We supply drive units to a large robot manufacturer and need an AC servo motor for one axis of an industrial robot arm, with a holding brake and a resolver inside. The robots work near foundry dust and splashes, start and stop all day, and must hold their pose when power fails. At slow path speeds the tool must not ripple.

The arm, gear unit, harness and controller exist already. The motor's flange screws go in from the motor's side. The gear unit keeps its own lubricant in. The harness plugs are pushed on above the motor, from the shaft end. The inverter has a 600 V link and gives 7.4 A at rated speed, 10.4 A at standstill and 37 A at peak; the controller gives 24 V for the brake and reads a resolver and a winding temperature.

Our customer reopens the price every year. This is a mid-priced product: cost counts, but a stopped robot line costs more. The maker is a general electromechanical firm with machining, presswork, moulding, winding, coating and assembly, and the usual suppliers of castings, forgings, profiles, rubber, electronics and standard parts.

| Item | Target or limit |
|---|---|
| Volume | 12,000 a year |
| Rated output | 10.5 Nm at 3,000 rpm (3.3 kW) |
| Continuous torque at standstill | 16 Nm |
| Peak torque | 50 Nm |
| Holding torque without current | at least 20 Nm |
| Cogging | at most 0.2 Nm either way |
| Radial load at mid-spline | 1,500 N |
| Mass | at most 20 kg |
| Body width | at most 175 mm |
| Length behind mounting face | at most 265 mm |
| Height above shaft axis | at most 135 mm |
| Protection, ambient | IP64, up to 40 °C |
| Mounting | four M10 on a 165 mm circle; spigot 130 j6, 3.5 mm high |
| Shaft end | projects 58 mm; spline DIN 5480 W24 x 0.6 x 30 x 38, 41 mm long; M8 centre hole |
| Connectors | M23 x 1, six and twelve pins |

---

**The flange screws decide the section**

Four M10 screws on a 165 mm circle must be reached from behind, so the body has to stay clear of a washer and key 82.5 mm from the axis on each diagonal. I take a 155 mm square and cut each corner back to a shallow V, which bottoms 74 mm from the axis. That leaves eight lobes, and the lobes are where the housing screws can go.

A conventional motor puts the stator in a cast sleeve. The 175 mm width would allow it on the flats, but not in the Vs: a 4 mm sleeve there leaves the iron at 70 mm. The slots end at 64.5 mm, so the narrowest iron behind them would shrink from about 10.4 to 6.4 mm. A pole carries about 26 x 76 mm x 0.85 T = 1.7 mWb, and half of it passes through that iron: 0.85 mWb / (10.4 x 80 mm x 0.97) = 1.05 T as against 1.7 T, which is past the steel's knee before any load current is added. So the stack itself is the outer wall: 160 sheets of 0.5 mm electrical steel, welded, impregnated and painted.

**Torque without ripple**

With an 86 mm bore and an 80 mm stack, the shear in the air gap is T / (2π x 43² x 80 mm³): 11 kPa at 10.5 Nm, 17 kPa at 16 Nm and 54 kPa at 50 Nm. The first two are reasonable for a closed motor without a fan.

A distributed winding would run more smoothly, but its heads would be about 35 mm long. Coils wound on single teeth have heads of 13.5 mm. Much of the difference, 2 x 21.5 mm, would go onto the body, which has only 24.6 mm to spare, and the longer turns would add copper loss. I use twelve teeth and eight poles. Each coil has 132 turns of 0.63 mm wire, four coils in parallel per phase, in star. That gives 97 V per 1,000 rpm, or √3 x 97 / 104.7 = 1.6 Nm/A. At 3,000 rpm the back voltage is 291 V, and a 600 V link can give 600/√2 = 424 V.

Twelve teeth and eight poles cog every 15 degrees, at an estimated 2 Nm. I split the rotor into four packs, each turned 3.75 degrees past the last. The estimate falls below 0.1 Nm. One sheet with two sets of rod holes, used either way up, makes all four packs.

Thirty-two NdFeB tiles sit on flats between small nibs. At 3,000 rpm a 14 g tile pulls outward with 0.014 x 0.040 x 314² = 55 N. Glue and a 0.3 mm glass bandage hold it, and steel rings trap the bandage's edges on the aluminium end plates. The gap from bandage to stator is 0.7 mm.

**Shaft, bearings and brake gap**

The 1,500 N load acts 59.5 mm ahead of the front bearing's centre, and the bearings are 165.5 mm apart. The rear one takes 1,500 x 59.5 / 165.5 = 540 N and the front one 2,040 N, so the front is a 6207 and the rear a 6205. The weakest place is the 23.2 mm neck at the collar. Bending there is 32 x 56,250 / (π x 23.2³) = 46 MPa, and 50 Nm adds 20 MPa of shear. Doubled for the notch of the R2 fillet, they combine to 115 MPa, against about 400 MPa for quenched and tempered 42CrMo4 in fatigue. The spline is hobbed and induction hardened.

For the brake, a spring-applied disc would slide on a toothed hub with play. I buy a permanent-magnet unit instead, 92 mm across and 32 mm long, rated at 22 Nm at least. Its armature hangs on a flat spring, so it has no backlash. Its air gap is only 0.3 mm, and the stack's length varies by 0.3 mm either way. If the front bearing located the shaft, that variation could close the gap. So the rear bearing locates, and brake body and hub both bear on its front face. The front bearing floats under a wave spring of about 170 N.

**Castings and clamping**

Front shield, rear shield, resolver housing and end cover are die-cast in A380; 12,000 a year pays for the dies. Walls are about 4 mm, with draft, and only working faces and holes are machined. Bearing seat and spigot, or bearing seat and brake seat, are turned in one chucking.

Four M6 x 170 screws clamp shields and stack with 7.5 kN each. Friction alone resists roughly 30 kN x 0.1 x 0.07 m = 210 Nm, against 50 Nm. Spring sleeves 8 mm across, round the screws, centre the three sections. Tie screws use every second lobe and housing screws the others, so the tie screws' heads stay clear of the housing screws' threads.

For sealing there are lip seals in the bearings, liquid sealant on both stack faces, fluoroelastomer gaskets at the rear seams and an O-ring under each connector. Each gasket is squeezed onto metal stops, the housing's from 1 to 0.8 mm. The cover's goes from 2 to 1.5 mm, because it must follow an unmachined face.

**Getting current to the coils**

The stator slides over the rotor after the rear shield is closed in by the brake, so nobody can solder leads there. A ring board behind the coils joins the 24 coil ends and carries two headers. They meet floating plugs in a moulded lead carrier as the stator goes home. The carrier also screens the leads from the turning armature over 120 degrees. Phases and earth use 1.5 mm² leads, and the earth has its own screw on a bare pad. Six signal leads serve the resolver and two the temperature sensor on a coil head.

At standstill torque the board reaches an estimated 138 °C. The headers are therefore PPS, the phase plug PEI and the end insulators PPS-GF40.

**Assembly and service**

The stator is wound, fitted with its board and impregnated. The rotor is riveted, pressed on its shaft, bandaged, fitted with the brake's hub and armature and balanced; brake body and bearings follow. The rear shield is wired while empty. The rotor goes in and the brake is screwed tight from behind. Stator and front shield follow, then the tie screws, resolver housing and resolver. The resolver stator is turned to zero and held by three eccentric clamps. Taking off the cover's four screws gives access to it again.

**Check against the brief**

- Rated output: 10.5 / 1.6 = 6.6 A cold. NdFeB loses about 0.11% of its flux per kelvin, so magnets at 100 °C need 7.2 A, barely within the inverter's 7.4 A. Temperature rise to be tested.
- Standstill torque: 16 Nm needs 10 A cold but 11 A hot, over the inverter's 10.4 A, so the coils need about a tenth more turns of thinner wire. At 10 A, 3 x 10² x 0.4 Ω = 120 W in cold copper. To be tested, with the life of the board at its temperature. The board is drawn in ordinary FR4, which is rated for about 130 °C, less than the estimated 138 °C. Before release it must change to a glass-epoxy laminate rated for 155 °C, which costs more.
- Peak torque: 50 Nm needs 31 A cold and 34 A hot before saturation; 37 A is allowed. To be tested. The power connector is rated 28 A and the phase plug 23 A, so the peak must stay short. Its length must be agreed with the buyer and both makers, or the contacts enlarged.
- Holding torque: not shown hot. The brake's rating is 22 Nm at least, but magnets weaken with heat, so its maker must confirm 20 Nm.
- Cogging: to be tested, with the ripple under current.
- Radial load: to be tested on the assembled motor; the shaft's stress is low. Under it the 6207 lasts (27 / 2.04)³ million turns, 13,000 h at 3,000 rpm; the arm's duty must show if that is enough.
- Mass: met, 18 kg of 20 kg.
- Width, length, height: met, at 156, 240.4 and 119.5 mm against 175, 265 and 135 mm.
- IP64 at 40 °C: to be tested. The joints between 160 sheets rely on resin and paint.
- Mounting and connectors: met, four holes on 165 mm, spigot 130 j6 x 3.5 mm, M23 x 1 with six and twelve pins.
- Shaft end: met as drawn, 58 mm with 41 mm of spline. The spline's 30 degree flanks need a hob to DIN 5480.
- Volume: the processes suit 12,000 a year. Price: not costed; due before release.

Two trade-offs remain. The slot liner is a 0.5 mm extruded profile, because we have no machine that creases thin film into slots; it costs some copper space. And the loose rotor packs and narrow lead-ins will hinder assembly by robot.

design.py (build123d, millimetres) builds the pieces and their assembly, and ends with product, the parts list, where each made piece names the folder of its shop programs. Its other words: bodies: what moves as one, the first standing still; joins: how the copies of a body hold; joints: a tree, each at 0 in the pose drawn; stops: copies that meet at the end of a range; cables: drawn only; order: each copy with the way it comes from, and how far; show: about six seconds of the product at work; stands: false if it is held, hung or bolted down; mounted: what a wall, door or bench holds; bends: pressed aside as the other moves; part_of: the larger machine; yearly: how many are made in a year; spec: the ratings, loads, sizes and flows of such a product; drives: what moves each axis; tolerances: datums, sizes and fits that matter, by piece. Part 1 of 3:

FILE: design.py
import math
from functools import cache

from build123d import *


# Robot axis motor: 8-pole permanent-magnet servo motor with holding brake and resolver.
# Round pieces lie about their own Z, which points to the rear; their Y is up. Names that end in _AT are distances behind the flange face.

# Section of the body: a square whose corners are cut back to a V, which leaves eight lobes
HALF, FLAT, VALLEY, EDGE_R = 77.5, 39, 52, 8
LOBE_OUT, LOBE_ALONG = 70, 35
WALL = 4
STOCK = 0.6  # on the machined faces of the castings
LEAD = 0.5  # lead-in chamfers
EDGE_BREAK = 0.3  # on the machined rims at the seams
POCKET_DRAFT, ROOM_R, ROOT_R, RIB = 2.5, 3, 1, 3
AXIS_HEIGHT = 78

FLANGE_T, FLANGE_DIAGONAL, FLANGE_R, FLANGE_DRAFT = 12, 186, 5, 1.5
BOLT_CIRCLE, BOLT_HOLE, BOLT_SINK_D = 165, 11, 12.5
WASHER_ROOM_D = 18.6  # each V is eased for a washer ISO 7092 M10
SPIGOT_D, SPIGOT_H = 130, 3.5
SPIGOT_J6 = (-0.011, 0.014)  # ISO 286
DISH_D, DISH_FLOOR, DISH_R, DISH_LEAN = 121, 4.5, 4, 0.6
NOSE_D, NOSE_AT = 80, 1.5
FRONT_L, FRONT_PARTING, FRONT_GROW, FRONT_DRAFT = 35, 8, 0.2, 0.9
FRONT_FLOOR, FRONT_HUB_D, FRONT_HUB_END, FRONT_RIB_END = 5, 84, 29, 17
FRONT_TAP_DEPTH, FRONT_DRILL_DEPTH, FRONT_CORE_DEPTH, FLANGE_POCKET_DEPTH, BOLT_BOSS_D = 23.5, 26.5, 20, 6, 17

# Stator
SHEET = 0.5
STACK_AT, STACK_L = FRONT_L, 80
TEETH, TOOTH_W, STATOR_BORE = 12, 12, 86
SLOT_TOP, SLOT_BOTTOM, SLOT_MOUTH, SLOT_R = 45, 64.5, 3.2, 1
LINER_T, LINER_PLAY, LINER_MOUTH, LINER_LIP_R, WEDGE_T, WEDGE_W = 0.5, 0.05, 3.4, 0.75, 1, 10.4  # the wedge laps 3.5 over each lip of the liner
INSULATOR_T, INSULATOR_FLOOR, INSULATOR_H, INSULATOR_ID, INSULATOR_OD, CROWN_H = 2, 3.5, 18, 87, 136, 5.5
COIL_IN, COIL_OUT, COIL_HEAD, COIL_GAP, COIL_WIRE = 46.5, 62, 13.5, 1.2, 0.63  # the gap is half of the needle's way
PIN_D, PIN_L, PIN_DEPTH, PIN_OUT, PIN_PITCH, PIN_HOLE, PIN_POST_W = 1.2, 13, 5, 64.4, 8, 1.6, 3.6  # the pins on which the coils end
PIN_PRESS = 0.01  # a pin holds by its knurl, which cuts into the post
BOARD_T, BOARD_ID, BOARD_SCREW_R, BOARD_EAR_D, BOARD_HOLE = 2, 95, 68.5, 8, 3.2
BOARD_SCREW_ANGLE, BOARD_BOSS_D, BOARD_PILOT, BOARD_PILOT_DEPTH = 30, 6.4, 2.5, 9
SENSOR_D, SENSOR_SLEEVE_D, SENSOR_ANGLES, SENSOR_SLEEVE_ANGLES = 2.4, 4.2, (11, 19), (8, 56)
SLEEVE_D, SLEEVE_BORE, SLEEVE_L, SLEEVE_TAPER, SLEEVE_PROUD = 8, 6.5, 100, 1.5, 7.5  # ISO 13337, pressed to a stop that leaves it so far out in front
FRONT_SLEEVE_SEAT, REAR_SLEEVE_SEAT = 9, 14
# Four M6 of class 8.8 at 7 Nm: 7.5 kN each, 115 MPa under the washer when hot, and two diameters of thread in the front shield
TIE_L, TIE_THREAD, TIE_HOLE, TIE_BOSS_R, TIE_WASHER_T, TIE_SPOT_D = 170, 24, 6.6, 7.5, 1.6, 14

# Rear shield
REAR_AT, REAR_L, REAR_GROW, REAR_DRAFT = STACK_AT + STACK_L, 83, 0.5, 0.55
TIE_SEAT, TIE_NOTCH_R, TIE_NOTCH = 67, 6.5, ((82, 22), (62.5, 29), (62.5, 54))
REAR_ROOM_DRAFT, BRAKE_SEAT, REAR_WALL_END = 1.2, 63, 68
REAR_HUB_D, REAR_SHOULDER_D, REAR_SPIGOT_END, REAR_RIB_END = 62, 44, 89, 80
NOTCH_WALL_R, M4_BOSS_R = 13, 5.5
EARTH_R, EARTH_BOSS_D, EARTH_PAD_D, LUG_T, LOCK_WASHER_T = 56, 9, 18, 0.8, 0.5  # the pad is faced and stays bare
DOWEL_D, DOWEL_L, DOWEL_R, DOWEL_PROUD, DOWEL_BOSS_D, DOWEL_HOLE = 4, 28, 40, 3.5, 9, 4.05  # one pin clocks the brake in front and the resolver housing behind
REAR_TAP_DEPTH, REAR_DRILL_DEPTH = 13, 15.5

# Resolver housing, end cover and their gaskets
GASKET_T, GASKET_GAP, GASKET_INSET, STOP_D, STOP_HOLE = 1, 0.8, 0.4, 7.4, 7.8  # each is squeezed onto a metal stop round every screw, the housing's by a fifth
COVER_GASKET_T, COVER_GAP = 2, 1.5  # squeezed by a quarter, it follows the cover's cast face and its bow between the screws
HOUSING_AT, HOUSING_L, HOUSING_GROW, HOUSING_DRAFT = REAR_AT + REAR_L + GASKET_GAP, 31, 0.1, 0.9
HOUSING_SEAT, HOUSING_NOTCH = 23.2, ((65, 52), (65, 30), (82, 30))
HOUSING_WEB, HOUSING_HUB_D, HOUSING_ROOM_DRAFT, HOUSING_LUG_R = 3, 60, 1.8, 8.5
HOUSING_TAP_DEPTH, HOUSING_DRILL_DEPTH, M4_HOLE = 11, 14, 4.5
COVER_AT, COVER_L, COVER_DRAFT, COVER_EDGE_R = HOUSING_AT + HOUSING_L + COVER_GAP, 9.1, 2, 2.5
COVER_T, COVER_LIP, COVER_LIP_T, COVER_PLAY, COVER_SEAT, COVER_POCKET_D = 3, 3.5, 2, 0.3, 4.8, 7.6
COVER_CORE_D = 8

# Shaft; spline DIN 5480 W24 x 0.6 x 30 x 38, centred on its flanks; centre holes DIN 332 DS
TIP_AT, TIP_CHAMFER, SPLINE_END_AT, SPLINE_RUNOUT = -58, 0.8, -17, 2
SPLINE_MODULE, SPLINE_TEETH, SPLINE_ANGLE, SPLINE_SHIFT = 0.6, 38, 30, 0.45  # a tooth is 1.254 thick on the 22.8 circle
SPLINE_D, SPLINE_ROOT_D = 23.88, 22.62  # the standard's tip, and its root for a hobbed shaft
NECK_D, NECK_R = 23.2, 2  # the gaps fade out in the neck over 3 more; they are drawn with square ends
COLLAR_D, CORE_SEAT_D, CORE_SEAT_END_AT, MIDDLE_D = 44, 40, 118, 34
PRESS, BEARING_PRESS = 0.04, 0.01  # interference on the diameter: the rotor core on its knurl, and the bearings on k5
FRONT_K5, REAR_K5 = (0.002, 0.013), (0.002, 0.011)  # ISO 286, over the bearings' bores
PLAY = 0.04  # clearance of pilots and sliding seats
NUT_THREAD, NUT_PITCH, NUT_L, NUT_D, NUT_FACE_D, RELIEF_D, RELIEF_L = 25, 1.5, 7, 38, 32, 22.7, 3
KEY_W, KEY_H, KEY_L, KEY_DEPTH, KEY_AT = 8, 5, 45, 3.1, 156.5  # DIN 6885-3; it fills the hub's keyway, for balance
TAIL_D, TAIL_END_AT = 17, 225
FRONT_CENTRE = dict(thread=8, drill=6.8, cone=12.2, tapped=19, drilled=25)
REAR_CENTRE = dict(thread=6, drill=5, cone=9.6, tapped=16, drilled=21)

# Sealed bearings: 6207 floats in front, 6205 locates at the rear
FRONT_BORE, FRONT_OD, FRONT_W, FRONT_BEARING_AT = 35, 72, 17, 13.5
FRONT_INNER_OD, FRONT_OUTER_ID, FRONT_BALL_D, SEAL_T = 46, 58, 11, 1.5
REAR_BORE, REAR_OD, REAR_W, REAR_INNER_OD, REAR_OUTER_ID, REAR_BALL_D = 25, 52, 15, 33.6, 44, 8
SHIM_ID, SHIM_OD, SHIM_T, SHIM_NIP = 42, 51.6, 0.3, 0.04  # DIN 988, picked in steps of 0.05 so that the brake's pilot clamps the outer ring
CIRCLIP_T, CIRCLIP_GROOVE_D, CIRCLIP_GROOVE_W = 2.5, 75, 2.65  # DIN 472
WAVE_ROOM, WAVE_T, WAVE_W, WAVE_OD, WAVE_PRELOAD, WAVES = 1.5, 0.5, 4.5, 71.4, 0.2, 5
SNAP_T, SNAP_GROOVE_D, SNAP_GROOVE_W, SNAP_OD = 1.5, 33.5, 1.6, 39.5

# Rotor
CORE_AT, CORE_L = 37, 76
POLES, TILES, MAGNET_W, MAGNET_SEAT, MAGNET_R, NIB_H = 8, 4, 26, 37.5, 42, 0.8
TILE_PLAY = 0.4  # a tile is so much shorter than its pack of sheets
SKEW = 360 / math.lcm(TEETH, POLES) / TILES  # each pack leads the last by a quarter of a cogging period, which takes cogging from 2 Nm to under 0.1
LIGHT_HOLE_D, LIGHT_HOLE_R, RODS, ROD_R, RIVET_D, RIVET_HOLE = 9.5, 27.5, 4, 28, 4, 4.1
PLATE_T, PLATE_L, PLATE_LIP_ID, PLATE_STEP_D = 3, 6.5, 77, 83.2
BANDAGE_T, BANDAGE_TAIL = 0.3, 4.5
RING_T, RING_L, RING_R = 0.5, 5, 1
PUTTY_W, PUTTY_ARC = 5.5, 30

# Permanent-magnet holding brake, a catalogue unit that comes run in and tested: at least 22 Nm, 1.4 times the stall torque.
# Its body and its hub both bear on the front face of the rear bearing, and are matched to give the gap from there; 0.23 is left when the bearing's play is taken up.
BRAKE_D, BRAKE_L, BRAKE_GAP, BRAKE_PILOT, BRAKE_BORE = 92, 32, 0.3, 2, 34.6
INNER_POLE_ID, LINING_ID, LINING_OD, LINING_T = 54, 70, 82, 2  # the friction inlay lies flush between the two nitrided poles
BRAKE_SCREW_R, BRAKE_SCREW_ANGLE, BRAKE_TAP_DEPTH, M5_HOLE = 38, 22.5, 10, 5.5
BRAKE_SOCKET_AT, BRAKE_SOCKET_ANGLE = 156, 170
ARMATURE_T, SPRING_T, SPRING_OD, SPRING_ID, RIVET_R, RIVET_CLEAR_D, RIVET_SINK = 6, 0.8, 80, 54, 33.5, 7.5, 2.5
RIVET_HEAD_D, RIVET_HEAD_H, RIVET_SET_D, RIVET_SET_H, RIVET_EDGE_R = 7, 1.5, 6, 1.6, 0.4
HUB_D, HUB_FLANGE_D, HUB_FLANGE_T, KEYWAY_TOP, SPRING_PRELOAD = 34, 82, 6, 14.5, 0.2

# Resolver
RESOLVER_D, RESOLVER_SEAT_L, RESOLVER_L, RESOLVER_NECK_D, RESOLVER_BORE, RESOLVER_GAP = 53, 14, 23, 48, 33, 0.4
CLAMP_D, CLAMP_T, CLAMP_ECCENTRIC, CLAMP_SCREW_R, CLAMP_ANGLE, M3_HOLE = 11, 2, 1, 31, 30, 3.2
CLAMP_HEEL_R, CLAMP_RELIEF = 33.3, 0.5  # a clamp bridges from its heel to the resolver, and so takes up their tolerance
CLAMP_BOSS_D, CLAMP_TAP_DEPTH, CLAMP_DRILL_DEPTH, WASHER_T = 8, 7.5, 9.5, 2

# Keyed plugs inside the motor, as (width, depth, length); each passes the holes on its way
PHASE_PLUG, SENSOR_PLUG, BRAKE_PLUG, LINK_PLUG, RESOLVER_PLUG = (12, 12, 22), (7, 5, 19), (7, 5, 13), (6.5, 4.5, 13), (8, 6, 13)
SOCKET_WALL, SOCKET_PLAY, SOCKET_DEPTH, SOCKET_FLOOR, KEY_CORNER = 1.2, 0.1, 7, 4, 1.5
LATCH_T, LATCH_SLIT, LATCH_L, BARB, PLUG_FLOAT, PEG_D = 0.5, 0.7, 5, 0.35, 0.3, 3
FLOATING_LATCH_L, FLOATING_BARB = 6.5, 0.6  # it still catches when its plug has floated aside
HEADER_R, PHASE_ANGLE, WAY_ANGLE, HEADER_PITCH, HEADER_PIN_D, TERMINAL_HOLE, HEADER_TAIL_D = 57, 120, 60, 5.7, 1.4, 1.8, 6
CONTACT_L, SENSOR_PIN_D, SENSOR_CONTACTS = 5.5, 0.6, ((-1.5, 0), (1.5, 0))
WAY_D, BUSH_L, BUSH_BORE, BUSH_GRIP = 10, 4.8, 3, 0.2  # the sensor leads' way through both rear walls
LINK_SOCKET, RESOLVER_SOCKET = (-6, 45), (-9, 57)  # their pegs in the housing's web

# Lead carrier: holds the two plugs that the stator meets as it slides home, and screens all leads from the brake's armature
CARRIER_T, GUARD_R, SHELF_R, SHELF_AT, CARRIER_ANGLES = 2, 47.5, 67, 151, (30, 150)
CARRIER_ROOT_R = CARRIER_T / 2
POST_D, POST_ANGLES, POST_CORE_D, POST_PILOT, POST_PILOT_DEPTH = 7, (35, 75, 145), 3.4, BOARD_PILOT, 11
PHASE_WIRE, BRAKE_WIRE, SIGNAL_WIRE = 2.1, 1.4, 0.9  # 1.5, 0.5 and 0.14 mm2 in ETFE
COMB_R, COMB_ANGLE, COMB_PITCH, COMB_WIRES = 64, 91, 4, 4 * [PHASE_WIRE] + 2 * [BRAKE_WIRE]  # each lead clicks into a keyhole

# Angled receptacles, M23 x 1
PAD_HEIGHT, PAD_W, PAD_HOLE, PAD_DEPTH = 78.5, 29, 18, 10
PAD_TAP_DEPTH, PAD_DRILL_DEPTH, PAD_RIB_Y, PAD_RIB_R = 5.8, 6.6, 73, 2.6  # the threads lie outside the O-ring, so they end blind in two ribs
PLUG_OFFSET, POWER_AT, SIGNAL_AT = 14, 135.5, 213.5
PLUG_BASE, PLUG_BASE_H, PLUG_SCREWS, PLUG_SCREW_SEAT, PLUG_SWIVEL_D = 28, 11.5, 22.6, 5, 21  # the screw heads clear the neck, and the barrel once it is swung by 45 degrees
PLUG_AXIS, PLUG_BARREL_D, PLUG_BARREL_L, PLUG_REACH, PLUG_THREAD = 28, 26, 20, 40.5, 23
PLUG_RIB_W, PLUG_FLAT_L = 8, 11
PLUG_WAY_D, PLUG_BEND, PLUG_O_RING, PLUG_CORD, PLUG_SOCKET = 19, 16, 20, 1.5, 3
POWER_PIN_R, POWER_PIN_D, SIGNAL_PIN_RS, SIGNAL_PIN_D = 6.5, 2, (6.3, 2.5), 1

# Labels, without their print
FILM = 0.15
RATING_W, RATING_L, RATING_X, RATING_AT = 40, 27, -9, 57.5
DOT_D, DOT_AT = 20, 22
WARNING_SIDE, WARNING_AT, WARNING_DROP, LABEL_R = 20, 156.5, 12, 1

# Sizes that follow
BRAKE_BACK_AT = REAR_AT + BRAKE_SEAT
LUG_AT, FLOOR_AT = BRAKE_BACK_AT - LOCK_WASHER_T, BRAKE_BACK_AT + STOCK
POLE_FACE_AT = BRAKE_BACK_AT - BRAKE_L
ARMATURE_AT = POLE_FACE_AT - BRAKE_GAP - ARMATURE_T
SPRING_AT = ARMATURE_AT - SPRING_PRELOAD - SPRING_T
HUB_AT = SPRING_AT - HUB_FLANGE_T
LAND_D, LAND_TOP = SPRING_ID - 0.8, ARMATURE_AT - HUB_AT
REAR_BEARING_AT = BRAKE_BACK_AT + BRAKE_PILOT
HUB_L, HUB_BORE = REAR_BEARING_AT - HUB_AT, REAR_BORE + BEARING_PRESS + PLAY
NUT_AT = REAR_BEARING_AT + REAR_W
REAR_SHOULDER = NUT_AT + SHIM_T - SHIM_NIP - REAR_AT
RESOLVER_AT = REAR_AT + REAR_SPIGOT_END
HOUSING_HUB_END = RESOLVER_AT + RESOLVER_SEAT_L - HOUSING_AT
RESOLVER_ROTOR_L = TAIL_END_AT + 1 - RESOLVER_AT
BOARD_AT = REAR_AT + INSULATOR_H
HEADER_AT = BOARD_AT + BOARD_T
NOSE_OF_PLUG_AT = HEADER_AT + SOCKET_FLOOR + LEAD
SENSOR_AT = REAR_AT + COIL_HEAD + SENSOR_SLEEVE_D / 2
WEB_AT = HOUSING_AT + HOUSING_WEB
CIRCLIP_AT = FRONT_BEARING_AT - WAVE_ROOM - CIRCLIP_T
LINER_L, LINER_INSIDE = STACK_L + 2 * INSULATOR_FLOOR, LINER_PLAY + LINER_T
PACK_L = CORE_L / TILES
TILE_L = PACK_L - TILE_PLAY
PACK_ANGLES = [(k - (TILES - 1) / 2) * SKEW for k in range(TILES)]
RING_ID = PLATE_STEP_D + 2 * BANDAGE_T
STATOR_SHEETS, ROTOR_SHEETS = round(STACK_L / SHEET), round(CORE_L / SHEET)
HALF_PITCH = 180 / TEETH
QUARTERS = (0, 90, 180, 270)
UP = (Align.CENTER, Align.CENTER, Align.MIN)
DOWN = (Align.CENTER, Align.CENTER, Align.MAX)


def tan(degrees):
    return math.tan(math.radians(degrees))


def turned(point, degrees):
    c, s = math.cos(math.radians(degrees)), math.sin(math.radians(degrees))
    return (point[0] * c - point[1] * s, point[0] * s + point[1] * c, *point[2:])


def circle_of(radius, count, start=0):
    return [turned((radius, 0), start + 360 * k / count) for k in range(count)]


TIE_LOBES = [turned((LOBE_OUT, -LOBE_ALONG), a) for a in QUARTERS]
LUG_LOBES = [turned((LOBE_OUT, LOBE_ALONG), a) for a in QUARTERS]
BODY_CORNERS = [turned(p, a) for a in QUARTERS for p in ((HALF, FLAT), (VALLEY, VALLEY), (FLAT, HALF))]
BOLT_HOLES = circle_of(BOLT_CIRCLE / 2, 4, 45)
BRAKE_SCREWS = circle_of(BRAKE_SCREW_R, 4, BRAKE_SCREW_ANGLE)
HUB_RIVETS, ARMATURE_RIVETS = circle_of(RIVET_R, 3), circle_of(RIVET_R, 3, 60)
ROD_HOLES = circle_of(ROD_R, RODS, 45)
PACK_HOLES = [circle_of(ROD_R, RODS, 45 - PACK_ANGLES[0]), circle_of(ROD_R, RODS, -PACK_ANGLES[1])]  # two sets, either way up, give the four packs their skew
LIGHT_HOLES = circle_of(LIGHT_HOLE_R, POLES, 180 / POLES)
CLAMP_SCREWS = circle_of(CLAMP_SCREW_R, 3, CLAMP_ANGLE)
BOARD_SCREWS = circle_of(BOARD_SCREW_R, 4, BOARD_SCREW_ANGLE)
STAR_PADS, PHASE_PADS = [[turned((PIN_OUT, side * PIN_PITCH / 2), (2 * k + 1) * HALF_PITCH) for k in range(TEETH)] for side in (-1, 1)]
CONTACTS = [(x * HEADER_PITCH / 2, y * HEADER_PITCH / 2) for x, y in ((1, -1), (-1, 1), (-1, -1))]  # U, V, W: in this order they turn the shaft clockwise, seen from its end (IEC 60034-8)
TERMINALS = [turned((x, HEADER_R + y), PHASE_ANGLE - 90) for x, y in CONTACTS]
WAY = turned((HEADER_R, 0), WAY_ANGLE)
EARTH, DOWEL = (0, EARTH_R), (DOWEL_R, 0)
POSTS = [turned((HEADER_R, 0), a) for a in POST_ANGLES]
COMB = [turned((COMB_R, 0), COMB_ANGLE + k * COMB_PITCH) for k in range(len(COMB_WIRES))]
PLUG_HOLES = [turned((PLUG_SCREWS / 2, PLUG_SCREWS / 2), a) for a in QUARTERS]
POWER_PINS = [(0, 0), *circle_of(POWER_PIN_R, 5)]
SIGNAL_PINS = [*circle_of(SIGNAL_PIN_RS[0], 9, 90), *circle_of(SIGNAL_PIN_RS[1], 3, 90)]


def slot_half(radius):
    """Half the width of a slot between two parallel-sided teeth."""
    return radius * tan(HALF_PITCH) - TOOTH_W / 2 / math.cos(math.radians(HALF_PITCH))


# Outlines as (x, y) or (x, y, corner radius)
SLOT_SIDE = [(STATOR_BORE / 2 - 2, SLOT_MOUTH / 2), (SLOT_TOP, SLOT_MOUTH / 2, SLOT_R / 2), (SLOT_TOP, slot_half(SLOT_TOP), SLOT_R / 2), (SLOT_BOTTOM, slot_half(SLOT_BOTTOM), SLOT_R)]
SLOT = [(x, -y, *r) for x, y, *r in SLOT_SIDE] + SLOT_SIDE[::-1]
POLE_SIDE = [(MAGNET_SEAT, MAGNET_W / 2 + 0.3, 0.25), (MAGNET_SEAT + NIB_H, MAGNET_W / 2 + 0.3, 0.25)]
ROTOR_OUTLINE = [turned(p, (k + 0.5) * 360 / POLES) for k in range(POLES) for p in [(x, -y, r) for x, y, r in POLE_SIDE[::-1]] + POLE_SIDE]
WARNING = [(*p, LABEL_R) for p in circle_of(WARNING_SIDE / math.sqrt(3), 3, 90)]


def outline(corners, plane=Plane.XY):
    """A polygon with its corners rounded."""
    with BuildSketch() as sketch:
        Polygon(*[c[:2] for c in corners], align=None)
        for x, y, *radius in corners:
            if radius:
                fillet(sketch.vertices().sort_by_distance((x, y, 0))[0], radius[0])
    return plane * sketch.sketch


def half_section(*corners):
    """A profile in (radius, z), to be revolved about Z."""
    return outline(corners, Plane.XZ)


def annulus(inside, outside, z=0):
    with BuildSketch(Plane.XY.offset(z)) as sketch:
        Circle(outside / 2)
        Circle(inside / 2, mode=Mode.SUBTRACT)
    return sketch.sketch


def discs(places, diameter, z=0):
    with BuildSketch(Plane.XY.offset(z)) as sketch:
        with Locations(*places):
            Circle(diameter / 2)
    return sketch.sketch


def lobed(grow=0, z=0):
    """The body's section, grown all round."""
    with BuildSketch(Plane.XY.offset(z)) as sketch:
        Polygon(*BODY_CORNERS, align=None)
        fillet(sketch.vertices(), EDGE_R)
        if grow:
            offset(amount=grow)
    return sketch.sketch


def room(grow, tie_boss, lug_boss=0, z=0, pad=None):
    """The inside of a casting: the section less the bosses in its lobes, and the ribs under a receptacle at x = pad."""
    with BuildSketch(Plane.XY.offset(z)) as sketch:
        add(lobed(grow - ROOM_R))
        add(discs(TIE_LOBES, 2 * (tie_boss + ROOM_R)), mode=Mode.SUBTRACT)
        if lug_boss:
            add(discs(LUG_LOBES, 2 * (lug_boss + ROOM_R)), mode=Mode.SUBTRACT)
        if pad:
            add(discs([(pad + side * PLUG_SCREWS / 2, PAD_RIB_Y) for side in (-1, 1)], 2 * (PAD_RIB_R + ROOM_R)), mode=Mode.SUBTRACT)
        offset(amount=ROOM_R)
    return sketch.sketch


def cover_room(inset, z, pad=None):
    """The mouth of the resolver housing, which the cover's lip follows."""
    return room(-WALL - inset, M4_BOSS_R + inset, HOUSING_LUG_R + inset, z, pad)


def flange_outline(z):
    half = HALF + FRONT_GROW
    flat = (FLANGE_DIAGONAL / 2 + FRONT_GROW) * math.sqrt(2) - half
    return outline([turned(p, a) for a in QUARTERS for p in ((half, flat, FLANGE_R), (flat, half, FLANGE_R))], Plane.XY.offset(z))


def flange_pockets():
    """Beside each fixing hole, in the back of the flange."""
    with BuildSketch(Plane.XY.offset(FLANGE_T)) as sketch:
        add(flange_outline(0))
        offset(amount=-RIB - 1.5)
        add(lobed(2), mode=Mode.SUBTRACT)
        add(discs(BOLT_HOLES, BOLT_BOSS_D + 3), mode=Mode.SUBTRACT)
        offset(amount=1.5)
    return sketch.sketch


def root_edges(part, z):
    """The edges round the floors that lie at z."""
    return part.faces().filter_by(Plane.XY).filter_by(lambda face: abs(face.center().Z - z) < 0.01).edges()


def rim_at(part, z):
    """The outer edge of the end face at z."""
    faces = part.faces().filter_by(Plane.XY).filter_by(lambda face: abs(face.center().Z - z) < 0.01)
    return max((face.outer_wire() for face in faces), key=lambda wire: wire.length)


def notches(corners, radius, side, z):
    """Screw notches in every second lobe: side 1 for the lugs, -1 for the tie screws."""
    a, b, c = corners
    one = [a, (*b, radius), c, (max(a[0], c[0]), max(a[1], c[1]))]
    one = [(x, side * y, *r) for x, y, *r in one]
    with BuildSketch(Plane.XY.offset(z)) as sketch:
        with PolarLocations(0, 4):
            add(outline(one))
    return sketch.sketch


def ribs(start, ends, z):
    """Radial ribs from a hub: ends gives each one's angle and outer radius."""
    with BuildSketch(Plane.XY.offset(z)) as sketch:
        for angle, end in ends:
            with Locations(turned(((start + end) / 2, 0), angle)):
                Rectangle(end - start, RIB, rotation=angle)
    return sketch.sketch


RIB_ENDS = [(a, HALF - 2) for a in QUARTERS] + [(a + 45, VALLEY * math.sqrt(2) - 2) for a in QUARTERS]


def blind_hole(diameter, depth, drill, drill_depth, mouth=0):
    """A tapped or reamed hole along -Z from z = 0, with the drilled hole and its point below it."""
    top = [(diameter / 2 + mouth, 0), (diameter / 2, -mouth)] if mouth else [(diameter / 2, 0)]
    with BuildPart() as hole:
        revolve(half_section((0, 0), *top, (diameter / 2, -depth), (drill / 2, -depth), (drill / 2, -drill_depth), (0, -drill_depth - drill / 2 / tan(70))), Axis.Z)
    return hole.part


def pad_plane(x, z):
    """The face on which a receptacle stands."""
    return Plane((x, PAD_HEIGHT, z), x_dir=(1, 0, 0), z_dir=(0, 1, 0))


def pad_outline(x):
    top = PAD_HEIGHT + STOCK + 0.4
    return outline([(x - PAD_W / 2 - 1, HALF - 2), (x + PAD_W / 2 + 1, HALF - 2), (x + PAD_W / 2, top), (x - PAD_W / 2, top)], Plane.XY.offset(-STOCK))


def pad_cut(x, z):
    """What is milled and drilled for a receptacle."""
    with BuildPart() as cut:
        with Locations(pad_plane(x, z)):
            Box(2 * PAD_W, 3 * PAD_W, 3, align=UP)
            Cylinder(PAD_HOLE / 2, PAD_DEPTH, align=DOWN)
            with Locations(*PLUG_HOLES):
                add(blind_hole(3, PAD_TAP_DEPTH, 2.5, PAD_DRILL_DEPTH))
    return cut.part


# ---- Castings

@cache
def front_shield_casting():
    rear, hub = FRONT_L + STOCK, FRONT_OD / 2 - STOCK
    dish_back = DISH_FLOOR + WALL
    with BuildPart() as shield:
        extrude(flange_outline(FRONT_PARTING), FRONT_PARTING + STOCK, dir=(0, 0, -1), taper=FLANGE_DRAFT)
        chamfer(shield.edges().group_by(Axis.Z)[0], STOCK + LEAD)
        extrude(flange_outline(FRONT_PARTING), FLANGE_T - FRONT_PARTING, dir=(0, 0, 1), taper=FRONT_DRAFT)
        extrude(lobed(FRONT_GROW, FRONT_PARTING), rear - FRONT_PARTING, dir=(0, 0, 1), taper=FRONT_DRAFT)
        extrude(room(-WALL, TIE_BOSS_R, z=rear), rear - FRONT_FLOOR, dir=(0, 0, -1), taper=HOUSING_ROOM_DRAFT, mode=Mode.SUBTRACT)
        revolve(half_section((0, 0), (DISH_D / 2 + WALL + 1, 0), (DISH_D / 2 + WALL, dish_back, 2), (FRONT_HUB_D / 2, dish_back, 2),
                             (FRONT_HUB_D / 2 - 1, FRONT_HUB_END, 1), (0, FRONT_HUB_END)), Axis.Z)  # bearing hub
        fillet(root_edges(shield.part, FRONT_FLOOR), ROOT_R)
        extrude(ribs(FRONT_OD / 2 + 2, RIB_ENDS, FRONT_FLOOR - 1), FRONT_RIB_END - FRONT_FLOOR + 1, dir=(0, 0, 1), taper=POCKET_DRAFT)
        extrude(discs([(0, 0)], SPIGOT_D + 3 * STOCK), SPIGOT_H + STOCK, dir=(0, 0, -1), taper=3)
        front = -SPIGOT_H - STOCK
        revolve(half_section((0, front), (DISH_D / 2, front), (DISH_D / 2 - DISH_LEAN, DISH_FLOOR, DISH_R), (NOSE_D / 2 + DISH_LEAN, DISH_FLOOR, 1),
                             (NOSE_D / 2, NOSE_AT - STOCK), (hub, NOSE_AT - STOCK), (hub - 0.3, FRONT_PARTING), (hub + 0.4, FRONT_HUB_END), (0, FRONT_HUB_END)), Axis.Z, mode=Mode.SUBTRACT)
        for way, depth in ((-1, FRONT_PARTING + STOCK), (1, FLANGE_T - FRONT_PARTING)):
            extrude(discs(BOLT_HOLES, BOLT_HOLE - 1.5, FRONT_PARTING), depth, dir=(0, 0, way), taper=-4, mode=Mode.SUBTRACT)
        extrude(discs(BOLT_HOLES, WASHER_ROOM_D, FLANGE_T), rear - FLANGE_T, dir=(0, 0, 1), taper=-FRONT_DRAFT, mode=Mode.SUBTRACT)
        extrude(flange_pockets(), FLANGE_POCKET_DEPTH, dir=(0, 0, -1), taper=4, mode=Mode.SUBTRACT)
        extrude(discs(TIE_LOBES, SLEEVE_D - STOCK, rear), FRONT_SLEEVE_SEAT, dir=(0, 0, -1), taper=4, mode=Mode.SUBTRACT)  # cored for the drills
        extrude(discs(TIE_LOBES, 4.9, rear - FRONT_SLEEVE_SEAT), FRONT_CORE_DEPTH, dir=(0, 0, -1), taper=HOUSING_ROOM_DRAFT, mode=Mode.SUBTRACT)
    return shield.part


def make_front_shield():
    bore, groove, groove_at = FRONT_OD / 2, CIRCLIP_GROOVE_D / 2, CIRCLIP_AT + CIRCLIP_T - CIRCLIP_GROOVE_W
    with BuildPart() as shield:
        add(front_shield_casting())
        revolve(half_section((FLANGE_DIAGONAL, 0), (SPIGOT_D / 2, 0, 0.4), (SPIGOT_D / 2, -SPIGOT_H + LEAD), (SPIGOT_D / 2 - LEAD, -SPIGOT_H), (NOSE_D / 2 + 2, -SPIGOT_H),
                             (NOSE_D / 2 + 2, NOSE_AT), (bore + LEAD, NOSE_AT), (bore, NOSE_AT + LEAD),
                             (bore, groove_at), (groove, groove_at), (groove, groove_at + CIRCLIP_GROOVE_W), (bore, groove_at + CIRCLIP_GROOVE_W),
                             (bore, FRONT_HUB_END - LEAD), (bore + 2 * LEAD, FRONT_HUB_END + LEAD), (0, FRONT_HUB_END + LEAD), (0, -10), (FLANGE_DIAGONAL, -10)), Axis.Z, mode=Mode.SUBTRACT)
        split(bisect_by=Plane.XY.offset(FRONT_L), keep=Keep.BOTTOM)
        with Locations(Plane.XY.reverse()), Locations(*BOLT_HOLES):
            CounterSinkHole(BOLT_HOLE / 2, BOLT_SINK_D / 2, FLANGE_T + 1, 90)
        with Locations(Plane.XY.offset(FRONT_L)), Locations(*TIE_LOBES):
            add(blind_hole(6, FRONT_TAP_DEPTH, 5, FRONT_DRILL_DEPTH), mode=Mode.SUBTRACT)
            CounterSinkHole(SLEEVE_D / 2, SLEEVE_D / 2 + LEAD, FRONT_SLEEVE_SEAT, 90)
    return shield.part


def notch_brinks():
    """The chamfer that is cast on the outer edge of each tie screw's seat; EDGE_BREAK of it is left after spot facing."""
    wall = REAR_GROW - (TIE_SEAT + STOCK) * tan(REAR_DRAFT)
    with BuildPart() as brinks:
        extrude(notches(TIE_NOTCH, TIE_NOTCH_R, -1, TIE_SEAT + STOCK), 2 * STOCK, dir=(0, 0, -1), taper=POCKET_DRAFT)
        extrude(lobed(wall + STOCK - EDGE_BREAK, TIE_SEAT - STOCK), 2 * STOCK, dir=(0, 0, 1), taper=45, mode=Mode.SUBTRACT)
    return brinks.part


@cache
def rear_shield_casting():
    rear, floor, shoulder = REAR_L + STOCK, BRAKE_SEAT + STOCK, REAR_SHOULDER - STOCK
    step, end = REAR_L + GASKET_GAP + STOCK, REAR_SPIGOT_END + STOCK
    with BuildPart() as shield:
        extrude(lobed(REAR_GROW, -STOCK), rear + STOCK, dir=(0, 0, 1), taper=REAR_DRAFT)
        extrude(pad_outline(-PLUG_OFFSET), POWER_AT - REAR_AT + PAD_W / 2 + STOCK, dir=(0, 0, 1), taper=HOUSING_DRAFT)
        extrude(notches(TIE_NOTCH, TIE_NOTCH_R, -1, TIE_SEAT + STOCK), REAR_L - TIE_SEAT, dir=(0, 0, 1), taper=-POCKET_DRAFT, mode=Mode.SUBTRACT)
        add(notch_brinks(), mode=Mode.SUBTRACT)
        extrude(room(REAR_GROW - WALL, TIE_BOSS_R, z=-STOCK, pad=-PLUG_OFFSET), floor + STOCK, dir=(0, 0, 1), taper=REAR_ROOM_DRAFT, mode=Mode.SUBTRACT)
        extrude(room(-WALL, NOTCH_WALL_R, M4_BOSS_R, rear), rear - REAR_WALL_END, dir=(0, 0, -1), taper=POCKET_DRAFT, mode=Mode.SUBTRACT)
        revolve(half_section((0, BRAKE_SEAT - STOCK), (BRAKE_D / 2 + 1, BRAKE_SEAT - STOCK), (BRAKE_D / 2 + 2, floor), (BRAKE_D / 2 + 2, REAR_WALL_END), (REAR_HUB_D / 2, REAR_WALL_END),
                             (REAR_HUB_D / 2 - 0.8, step), (RESOLVER_D / 2 + STOCK + 0.3, step), (RESOLVER_D / 2 + STOCK, end), (0, end)), Axis.Z)  # brake pad and bearing hub
        fillet(root_edges(shield.part, REAR_WALL_END) + root_edges(shield.part, floor), ROOT_R)
        extrude(ribs(REAR_OD / 2 + 2, RIB_ENDS, REAR_WALL_END - 1), REAR_RIB_END - REAR_WALL_END + 1, dir=(0, 0, 1), taper=POCKET_DRAFT)
        extrude(discs([EARTH], EARTH_BOSS_D, REAR_WALL_END), REAR_RIB_END - REAR_WALL_END, dir=(0, 0, 1), taper=POCKET_DRAFT)
        extrude(discs([EARTH], EARTH_PAD_D, floor), 2 * STOCK, dir=(0, 0, -1), taper=30)
        extrude(discs([DOWEL], DOWEL_BOSS_D, REAR_WALL_END), step - REAR_WALL_END, dir=(0, 0, 1), taper=POCKET_DRAFT)
        extrude(discs(LUG_LOBES, STOP_D + 2 * STOCK, rear), GASKET_GAP, dir=(0, 0, 1), taper=10)  # stops for the housing screws
        revolve(half_section((0, BRAKE_SEAT - STOCK), (REAR_OD / 2 - STOCK + 0.3, BRAKE_SEAT - STOCK), (REAR_OD / 2 - STOCK - 0.4, shoulder, 1),
                             (REAR_SHOULDER_D / 2, shoulder), (REAR_SHOULDER_D / 2 + 0.5, end), (0, end)), Axis.Z, mode=Mode.SUBTRACT)
        extrude(discs(TIE_LOBES, TIE_HOLE - 0.2, -STOCK), TIE_SEAT / 2 + STOCK, dir=(0, 0, 1), taper=1.7, mode=Mode.SUBTRACT)  # cored from both ends
        extrude(discs(TIE_LOBES, TIE_HOLE - 0.2, TIE_SEAT + STOCK), TIE_SEAT / 2 + STOCK, dir=(0, 0, -1), taper=1.7, mode=Mode.SUBTRACT)
        extrude(discs(LUG_LOBES, 3.2, step), REAR_TAP_DEPTH, dir=(0, 0, -1), taper=POCKET_DRAFT, mode=Mode.SUBTRACT)
    return shield.part


def make_rear_shield():
    bore, seat, step, spigot = REAR_OD / 2, EARTH_R + EARTH_PAD_D / 2 + 1, REAR_L + GASKET_GAP, (RESOLVER_D - PLAY) / 2
    with BuildPart() as shield:
        add(rear_shield_casting())
        split(bisect_by=Plane.XY, keep=Keep.TOP)
        revolve(half_section((0, 10), (seat, 10), (seat, BRAKE_SEAT), (bore + LEAD, BRAKE_SEAT), (bore, BRAKE_SEAT + LEAD), (bore, REAR_SHOULDER, 0.2), (0, REAR_SHOULDER)), Axis.Z, mode=Mode.SUBTRACT)
        revolve(half_section((2 * HALF, step), (spigot, step, 0.4), (spigot, REAR_SPIGOT_END - LEAD), (spigot - LEAD, REAR_SPIGOT_END),
                             (0, REAR_SPIGOT_END), (0, 100), (2 * HALF, 100)), Axis.Z, mode=Mode.SUBTRACT)
        with BuildSketch(Plane.XY.offset(REAR_L)):  # the gasket's land
            add(annulus(2 * EARTH_R, 4 * HALF))
            add(discs(LUG_LOBES, STOP_D), mode=Mode.SUBTRACT)
        extrude(amount=GASKET_GAP, mode=Mode.SUBTRACT)
        extrude(discs(TIE_LOBES, TIE_SPOT_D, TIE_SEAT), REAR_L - TIE_SEAT, dir=(0, 0, 1), mode=Mode.SUBTRACT)  # bare seats for the washers
        with Locations(Plane.XY.rotated((180, 0, 0))), Locations(*[(x, -y) for x, y in TIE_LOBES]):
            CounterSinkHole(SLEEVE_D / 2, SLEEVE_D / 2 + LEAD, REAR_SLEEVE_SEAT, 90)
        extrude(discs(TIE_LOBES, TIE_HOLE), TIE_SEAT, dir=(0, 0, 1), mode=Mode.SUBTRACT)
        extrude(discs(BRAKE_SCREWS, M5_HOLE), REAR_L, dir=(0, 0, 1), mode=Mode.SUBTRACT)
        extrude(discs([EARTH], 4), REAR_L, dir=(0, 0, 1), mode=Mode.SUBTRACT)
        extrude(discs([WAY], WAY_D), REAR_L, dir=(0, 0, 1), mode=Mode.SUBTRACT)
        extrude(discs([DOWEL], DOWEL_D), step, dir=(0, 0, 1), mode=Mode.SUBTRACT)
        extrude(discs(POSTS, M3_HOLE), REAR_WALL_END, dir=(0, 0, 1), mode=Mode.SUBTRACT)
        with Locations(Plane.XY.offset(step)), Locations(*LUG_LOBES):
            add(blind_hole(4, REAR_TAP_DEPTH, 3.3, REAR_DRILL_DEPTH), mode=Mode.SUBTRACT)
        add(pad_cut(-PLUG_OFFSET, POWER_AT - REAR_AT), mode=Mode.SUBTRACT)
        for z in (0, REAR_L):
            chamfer(rim_at(shield.part, z).edges(), EDGE_BREAK)
    return shield.part


@cache
def resolver_housing_casting():
    rear, hub_end = HOUSING_L + STOCK, HOUSING_HUB_END + STOCK
    with BuildPart() as housing:
        extrude(lobed(HOUSING_GROW, -STOCK), rear + STOCK, dir=(0, 0, 1), taper=HOUSING_DRAFT)
        extrude(pad_outline(PLUG_OFFSET), SIGNAL_AT - HOUSING_AT + PAD_W / 2 + STOCK, dir=(0, 0, 1), taper=HOUSING_DRAFT)
        extrude(notches(HOUSING_NOTCH, 4.5, 1, HOUSING_SEAT), rear - HOUSING_SEAT, dir=(0, 0, 1), taper=-POCKET_DRAFT, mode=Mode.SUBTRACT)
        chamfer(rim_at(housing.part, rear).edges(), STOCK + EDGE_BREAK)
        extrude(cover_room(0, rear, PLUG_OFFSET), rear - HOUSING_WEB, dir=(0, 0, -1), taper=HOUSING_ROOM_DRAFT, mode=Mode.SUBTRACT)
        extrude(discs([(0, 0)], HOUSING_HUB_D + 2), hub_end, dir=(0, 0, 1), taper=POCKET_DRAFT)
        extrude(discs(CLAMP_SCREWS, CLAMP_BOSS_D + 2), hub_end, dir=(0, 0, 1), taper=POCKET_DRAFT)
        extrude(discs([DOWEL], DOWEL_BOSS_D), 2 * HOUSING_WEB, dir=(0, 0, 1), taper=POCKET_DRAFT)
        extrude(ribs(RESOLVER_D / 2 + 1, RIB_ENDS[4:], 1), 10, dir=(0, 0, 1), taper=POCKET_DRAFT)
        fillet(root_edges(housing.part, HOUSING_WEB), ROOT_R)
        extrude(discs([(0, 0)], RESOLVER_D - STOCK, hub_end), hub_end + STOCK, dir=(0, 0, -1), taper=2.2, mode=Mode.SUBTRACT)
        for way in (-1, 1):
            extrude(discs(LUG_LOBES, M4_HOLE, HOUSING_SEAT / 2), HOUSING_SEAT / 2 + STOCK, dir=(0, 0, way), taper=-2, mode=Mode.SUBTRACT)  # cored from both ends
        extrude(discs(TIE_LOBES, 3.2, rear), HOUSING_TAP_DEPTH, dir=(0, 0, -1), taper=POCKET_DRAFT, mode=Mode.SUBTRACT)  # cored for the drill
        extrude(discs(TIE_LOBES, TIE_HOLE, -STOCK), HOUSING_DRILL_DEPTH, dir=(0, 0, 1), taper=POCKET_DRAFT, mode=Mode.SUBTRACT)
    return housing.part


def make_resolver_housing():
    bore, relief = RESOLVER_D / 2, HOUSING_HUB_END - CLAMP_RELIEF
    with BuildPart() as housing:
        add(resolver_housing_casting())
        split(bisect_by=Plane.XY, keep=Keep.TOP)
        split(bisect_by=Plane.XY.offset(HOUSING_L), keep=Keep.BOTTOM)
        revolve(half_section((0, 0), (bore + LEAD, 0), (bore, LEAD), (bore, relief - LEAD), (bore + LEAD, relief), (CLAMP_HEEL_R - CLAMP_RELIEF, relief), (CLAMP_HEEL_R, HOUSING_HUB_END),
                             (CLAMP_SCREW_R + CLAMP_BOSS_D, HOUSING_HUB_END), (CLAMP_SCREW_R + CLAMP_BOSS_D, HOUSING_L), (0, HOUSING_L)), Axis.Z, mode=Mode.SUBTRACT)
        with Locations(Plane.XY.offset(HOUSING_L)), Locations(*TIE_LOBES):
            add(blind_hole(4, HOUSING_TAP_DEPTH, 3.3, HOUSING_DRILL_DEPTH), mode=Mode.SUBTRACT)
        with Locations(Plane.XY.offset(HOUSING_HUB_END)), Locations(*CLAMP_SCREWS):
            add(blind_hole(3, CLAMP_TAP_DEPTH, 2.5, CLAMP_DRILL_DEPTH), mode=Mode.SUBTRACT)
        for places, hole in (([WAY], WAY_D), ([DOWEL], DOWEL_HOLE), ([LINK_SOCKET, RESOLVER_SOCKET], PEG_D)):
            extrude(discs(places, hole), 2 * HOUSING_WEB, dir=(0, 0, 1), mode=Mode.SUBTRACT)
        add(pad_cut(PLUG_OFFSET, SIGNAL_AT - HOUSING_AT), mode=Mode.SUBTRACT)
        chamfer(rim_at(housing.part, 0).edges(), EDGE_BREAK)
    return housing.part


def make_end_cover():
    floor = COVER_L - COVER_T
    with BuildPart() as cover:
        extrude(lobed(-GASKET_INSET / 2), COVER_L, dir=(0, 0, 1), taper=COVER_DRAFT)
        fillet(cover.edges().group_by(Axis.Z)[-1], COVER_EDGE_R)
        extrude(cover_room(COVER_PLAY, 0), COVER_LIP, dir=(0, 0, -1), taper=5)  # locating lip
        extrude(cover_room(COVER_PLAY + COVER_LIP_T, -COVER_LIP), floor + COVER_LIP, dir=(0, 0, 1), taper=3, mode=Mode.SUBTRACT)
        fillet(root_edges(cover.part, floor), ROOT_R)
        with BuildSketch(), Locations((PLUG_OFFSET, PAD_RIB_Y)):
            Rectangle(PLUG_SCREWS + 12, 12)  # a gap in the lip for the receptacle's ribs
        extrude(amount=-COVER_LIP, taper=-5, mode=Mode.SUBTRACT)
        extrude(discs(LUG_LOBES, COVER_CORE_D), floor, dir=(0, 0, 1), taper=4, mode=Mode.SUBTRACT)
        extrude(discs(TIE_LOBES, COVER_POCKET_D, COVER_SEAT), COVER_L - COVER_SEAT, dir=(0, 0, 1), taper=-4.5, mode=Mode.SUBTRACT)
        extrude(discs(TIE_LOBES, STOP_D), COVER_GAP, dir=(0, 0, -1), taper=5)  # stops for the screws
        extrude(discs(TIE_LOBES, M4_HOLE, COVER_SEAT), COVER_SEAT + COVER_GAP, dir=(0, 0, -1), taper=-4, mode=Mode.SUBTRACT)
    return cover.part


def gasket(inside, stops, thickness):
    with BuildPart() as sheet:
        with BuildSketch():
            add(lobed(-GASKET_INSET))
            add(inside, mode=Mode.SUBTRACT)
            add(discs(stops, STOP_HOLE), mode=Mode.SUBTRACT)
        extrude(amount=thickness)
    return sheet.part


def make_housing_gasket():
    return gasket(room(-WALL, NOTCH_WALL_R, M4_BOSS_R), LUG_LOBES, GASKET_T)


def make_cover_gasket():
    return gasket(cover_room(0, 0), TIE_LOBES, COVER_GASKET_T)


# ---- Stator

def slots():
    with BuildSketch() as sketch:
        with PolarLocations(0, TEETH):
            add(outline(SLOT))
    return sketch.sketch


def make_stator_lamination():
    with BuildPart() as sheet:
        with BuildSketch():
            add(lobed())
            Circle(STATOR_BORE / 2, mode=Mode.SUBTRACT)
            add(slots(), mode=Mode.SUBTRACT)
            add(discs(TIE_LOBES, SLEEVE_D), mode=Mode.SUBTRACT)
        extrude(amount=SHEET)
    return sheet.part

def make_end_insulator():
    """Covers the teeth at each end of the stack, guards the coil heads, and carries the terminal pins and the ring board"""
    outside, guard, post = INSULATOR_OD / 2, COIL_IN - 1.5, PIN_OUT - PIN_POST_W / 2
    with BuildPart() as insulator:
        revolve(half_section((INSULATOR_ID / 2, 0), (outside, 0), (outside - 0.2, COIL_HEAD), (outside - INSULATOR_T + 0.2, COIL_HEAD),
                             (outside - INSULATOR_T, INSULATOR_FLOOR, 0.8), (INSULATOR_ID / 2, INSULATOR_FLOOR)), Axis.Z)
        extrude(slots(), INSULATOR_FLOOR, dir=(0, 0, 1), mode=Mode.SUBTRACT)
        with BuildSketch(Plane.XY.offset(INSULATOR_FLOOR)):
            with PolarLocations(guard, TEETH, HALF_PITCH):
                RectangleRounded(INSULATOR_T, TOOTH_W - 1, 0.5)
            with PolarLocations((post + outside - 1) / 2, TEETH, HALF_PITCH), GridLocations(0, PIN_PITCH, 1, 2):
                RectangleRounded(outside - 1 - post, PIN_POST_W, 0.5)
        extrude(amount=COIL_HEAD - INSULATOR_FLOOR, taper=1)
        with BuildSketch(Plane.XY.offset(INSULATOR_FLOOR)):
            with PolarLocations((guard + outside - 1) / 2, TEETH, HALF_PITCH):
                Rectangle(outside - 1 - guard, INSULATOR_T)
        extrude(amount=CROWN_H - INSULATOR_FLOOR, taper=2)
        extrude(discs(STAR_PADS + PHASE_PADS, PIN_D - PIN_PRESS, COIL_HEAD), PIN_DEPTH, dir=(0, 0, -1), mode=Mode.SUBTRACT)
        extrude(discs(BOARD_SCREWS, BOARD_BOSS_D), INSULATOR_H, dir=(0, 0, 1), taper=0.8)
        extrude(discs(BOARD_SCREWS, BOARD_PILOT, INSULATOR_H), BOARD_PILOT_DEPTH, dir=(0, 0, -1), taper=0.5, mode=Mode.SUBTRACT)
    return insulator.part


def make_terminal_pin():
    """Its foot is knurled, and its point finds the hole in the ring board"""
    with BuildPart() as pin:
        revolve(half_section((0, 0), (PIN_D / 4, 0), (PIN_D / 2, LEAD), (PIN_D / 2, PIN_L - PIN_D), (PIN_D / 8, PIN_L), (0, PIN_L)), Axis.Z)
    return pin.part


def liner_side(inset):
    """From the slot's mouth to its floor, so far inside the iron."""
    top, bottom, slant = SLOT_TOP + inset, SLOT_BOTTOM - inset, inset / math.cos(math.radians(HALF_PITCH))
    return [(top, LINER_MOUTH / 2), (top, slot_half(top) - slant, LINER_LIP_R + LINER_PLAY - inset), (bottom, slot_half(bottom) - slant, SLOT_R + LINER_PLAY - inset)]


def liner_section():
    half = liner_side(LINER_INSIDE)[::-1] + liner_side(LINER_PLAY)
    return half + [(x, -y, *r) for x, y, *r in half[::-1]]


def make_slot_liner():
    """A length of extruded profile that lines the whole slot, and the tooth tips up to its mouth; its play takes the sheets' stagger"""
    with BuildPart() as liner:
        extrude(outline(liner_section()), LINER_L, dir=(0, 0, 1))
    return liner.part


def make_slot_wedge():
    with BuildPart() as wedge:
        with BuildSketch():
            RectangleRounded(WEDGE_W, LINER_L, LABEL_R)
        extrude(amount=WEDGE_T)
    return wedge.part


def make_coil():
    """132 turns on the tooth that points along X, each end wrapped round its pin; four in parallel give 0.4 ohm and 97 V at 1,000 rpm"""
    pins, top = [(PIN_OUT, side * PIN_PITCH / 2) for side in (-1, 1)], STACK_L + COIL_HEAD
    with BuildPart() as coil:
        for radius in (COIL_IN, COIL_OUT):
            with BuildSketch(Plane.YZ.offset(radius)), Locations((0, STACK_L / 2)):
                RectangleRounded(2 * (radius * tan(HALF_PITCH) - COIL_GAP), STACK_L + 2 * COIL_HEAD, COIL_HEAD - CROWN_H)
        loft()
        with BuildSketch(Plane.YZ), Locations((0, STACK_L / 2)):
            RectangleRounded(TOOTH_W + 2 * LINER_INSIDE, STACK_L + 2 * CROWN_H, CROWN_H - INSULATOR_FLOOR)
        extrude(amount=HALF, mode=Mode.SUBTRACT)
        with BuildSketch(Plane.XY.offset(top)), Locations(*pins):
            Rectangle(PIN_POST_W, COIL_WIRE, align=(Align.MAX, Align.CENTER))
        extrude(amount=COIL_WIRE)
        extrude(discs(pins, PIN_D + 2 * COIL_WIRE, top), 3 * COIL_WIRE, dir=(0, 0, 1))
        extrude(discs(pins, PIN_D, top), 3 * COIL_WIRE, dir=(0, 0, 1), mode=Mode.SUBTRACT)
    return coil.part


def ring_board_outline():
    with BuildSketch() as sketch:
        Circle(INSULATOR_OD / 2)
        add(discs(BOARD_SCREWS, BOARD_EAR_D))
        offset(amount=1.5)
        offset(amount=-1.5)
        Circle(BOARD_ID / 2, mode=Mode.SUBTRACT)
        add(discs([WAY], HEADER_TAIL_D), mode=Mode.SUBTRACT)
    return sketch.sketch


def make_ring_board():
    with BuildPart() as board:
        extrude(ring_board_outline(), BOARD_T, dir=(0, 0, 1))
        for places, hole in ((BOARD_SCREWS, BOARD_HOLE), (STAR_PADS + PHASE_PADS, PIN_HOLE), (TERMINALS, TERMINAL_HOLE)):
            extrude(discs(places, hole), BOARD_T, dir=(0, 0, 1), mode=Mode.SUBTRACT)
    return board.part


def bent_rod(diameter, start, end):
    """Lies round the coil heads between two angles."""
    with BuildPart() as rod:
        with BuildSketch(Plane.XZ.rotated((0, 0, start))), Locations((HEADER_R, 0)):
            Circle(diameter / 2)
        revolve(axis=Axis.Z, revolution_arc=end - start)
    return rod.part


def make_temperature_sensor():
    return bent_rod(SENSOR_D, *SENSOR_ANGLES)


def make_sensor_sleeve():
    """Shut at one end, it parts the sensor and its leads from the winding as far as their header"""
    with BuildPart() as sleeve:
        add(bent_rod(SENSOR_SLEEVE_D, *SENSOR_SLEEVE_ANGLES))
        add(bent_rod(SENSOR_D, SENSOR_ANGLES[0], SENSOR_SLEEVE_ANGLES[1]), mode=Mode.SUBTRACT)
    return sleeve.part


def make_dowel_sleeve():
    bore, outside = SLEEVE_BORE / 2, SLEEVE_D / 2
    with BuildPart() as sleeve:
        revolve(half_section((bore, 0), (outside - 0.4, 0), (outside, SLEEVE_TAPER), (outside, SLEEVE_L - SLEEVE_TAPER), (outside - 0.4, SLEEVE_L), (bore, SLEEVE_L)), Axis.Z)
    return sleeve.part


# ---- Rotor

def spline_gaps():
    """The involute tooth spaces."""
    pitch = SPLINE_MODULE * SPLINE_TEETH / 2
    base, root = pitch * math.cos(math.radians(SPLINE_ANGLE)), SPLINE_ROOT_D / 2
    involute = lambda r: math.sqrt((r / base) ** 2 - 1) - math.acos(base / r)
    half_tooth = (math.pi / 2 + 2 * SPLINE_SHIFT * tan(SPLINE_ANGLE)) / SPLINE_TEETH + involute(pitch)
    flank = [turned((r, 0), 180 / SPLINE_TEETH - math.degrees(half_tooth - involute(r))) for r in (root, pitch + 0.2, SPLINE_D / 2 + 0.1)]
    with BuildSketch() as gap:
        with BuildLine():
            right = ThreePointArc(*flank)
            left = ThreePointArc(*[(x, -y) for x, y in flank])
            Line(right @ 0, left @ 0)
            Line(right @ 1, left @ 1)
        make_face()
    with BuildSketch(Plane.XY.offset(TIP_AT)) as gaps:
        with PolarLocations(0, SPLINE_TEETH):
            add(gap.sketch)
    return gaps.sketch


def centre_hole(thread, drill, cone, tapped, drilled):
    with BuildPart() as hole:
        add(blind_hole(thread, tapped, drill, drilled))
        Cone(0, cone / 2, cone / 2 / tan(30), align=DOWN)
    return hole.part


SHOULDER_AT, PLATE_AT = FRONT_BEARING_AT + FRONT_W, CORE_AT - PLATE_T
SNAP_GROOVE_AT, RELIEF_AT = FRONT_BEARING_AT - SNAP_GROOVE_W, NUT_AT - 1.5
FRONT_SEAT_R, REAR_SEAT_R, CORE_SEAT_R = (FRONT_BORE + BEARING_PRESS) / 2, (REAR_BORE + BEARING_PRESS) / 2, (CORE_SEAT_D + PRESS) / 2
TAIL_R = (TAIL_D - PLAY) / 2
SHAFT_FRONT = [(SPLINE_D / 2 - TIP_CHAMFER, TIP_AT), (SPLINE_D / 2, TIP_AT + TIP_CHAMFER), (SPLINE_D / 2, SPLINE_END_AT - SPLINE_RUNOUT), (NECK_D / 2, SPLINE_END_AT), (NECK_D / 2, 0, NECK_R),
               (FRONT_SEAT_R - LEAD, 0), (FRONT_SEAT_R, LEAD), (FRONT_SEAT_R, SHOULDER_AT, 0.4), (COLLAR_D / 2, SHOULDER_AT)]
SHAFT_REAR = [(COLLAR_D / 2, PLATE_AT), (CORE_SEAT_R, PLATE_AT, 0.4), (CORE_SEAT_R, CORE_SEAT_END_AT - 2), (CORE_SEAT_R - LEAD, CORE_SEAT_END_AT), (MIDDLE_D / 2, CORE_SEAT_END_AT, 1.2),
              (MIDDLE_D / 2, HUB_AT), (REAR_SEAT_R, HUB_AT, 0.4), (REAR_SEAT_R, RELIEF_AT), (NUT_THREAD / 2, RELIEF_AT + RELIEF_L),
              (NUT_THREAD / 2, RESOLVER_AT - 1.2), (NUT_THREAD / 2 - 1.2, RESOLVER_AT), (TAIL_R, RESOLVER_AT, 0.4), (TAIL_R, TAIL_END_AT - LEAD), (TAIL_R - LEAD, TAIL_END_AT)]


def make_shaft():
    """Its origin is the collar's face, which lies in the flange face."""
    with BuildPart() as shaft:
        revolve(half_section((0, TIP_AT), *SHAFT_FRONT, *SHAFT_REAR, (0, TAIL_END_AT)), Axis.Z)
        extrude(annulus(SNAP_GROOVE_D, COLLAR_D, SNAP_GROOVE_AT), SNAP_GROOVE_W, dir=(0, 0, 1), mode=Mode.SUBTRACT)
        extrude(annulus(RELIEF_D, COLLAR_D, RELIEF_AT), RELIEF_L, dir=(0, 0, 1), mode=Mode.SUBTRACT)
        with BuildSketch(Plane((REAR_BORE / 2 - KEY_DEPTH, 0, KEY_AT), x_dir=(0, 0, 1), z_dir=(1, 0, 0))):
            SlotOverall(KEY_L, KEY_W)
        extrude(amount=KEY_H, mode=Mode.SUBTRACT)
        with Locations(Pos(0, 0, TIP_AT) * Rot(180, 0, 0)):
            add(centre_hole(**FRONT_CENTRE), mode=Mode.SUBTRACT)
        with Locations((0, 0, TAIL_END_AT)):
            add(centre_hole(**REAR_CENTRE), mode=Mode.SUBTRACT)
        extrude(spline_gaps(), SPLINE_END_AT - TIP_AT, dir=(0, 0, 1), mode=Mode.SUBTRACT)
    return shaft.part


def make_rotor_lamination():
    with BuildPart() as sheet:
        with BuildSketch():
            add(outline(ROTOR_OUTLINE))
            Circle(CORE_SEAT_D / 2, mode=Mode.SUBTRACT)
            add(discs(LIGHT_HOLES, LIGHT_HOLE_D), mode=Mode.SUBTRACT)
            add(discs(PACK_HOLES[0] + PACK_HOLES[1], RIVET_HOLE), mode=Mode.SUBTRACT)
        extrude(amount=SHEET)
    return sheet.part


PLATE_RIM = [(MAGNET_R, 0), (MAGNET_R, 0.5), (PLATE_STEP_D / 2, 1.5), (PLATE_STEP_D / 2, PLATE_L - 1), (PLATE_STEP_D / 2 - 1, PLATE_L)]
PLATE_DISH = [(PLATE_LIP_ID / 2, PLATE_L), (PLATE_LIP_ID / 2 - 0.5, PLATE_T, 0.8), (CORE_SEAT_D / 2 + LEAD, PLATE_T), (CORE_SEAT_D / 2, PLATE_T - LEAD)]


def make_rotor_end_plate():
    """L-section: its lip carries the edge of the bandage outside, and the balancing putty inside"""
    with BuildPart() as plate:
        revolve(half_section((CORE_SEAT_D / 2, LEAD), (CORE_SEAT_D / 2 + LEAD, 0), *PLATE_RIM, *PLATE_DISH), Axis.Z)
        extrude(discs(ROD_HOLES, RIVET_HOLE), PLATE_T, dir=(0, 0, 1), mode=Mode.SUBTRACT)
    return plate.part


def make_balancing_putty():
    """This dab weighs 0.35 g and corrects 13 g mm; the balancing machine gives amount and place, up to 2 g in each plane"""
    with BuildPart() as dab:
        revolve(half_section(*PLATE_DISH[:2], (PLATE_LIP_ID / 2 - PUTTY_W, PLATE_T)), Axis.Z, PUTTY_ARC)
    return dab.part


def make_magnet():
    with BuildPart() as tile:
        with BuildSketch():
            Circle(MAGNET_R)
            with Locations((MAGNET_SEAT, 0)):
                Rectangle(MAGNET_R, MAGNET_W, align=(Align.MIN, Align.CENTER), mode=Mode.INTERSECT)
        extrude(amount=TILE_L)
    return tile.part
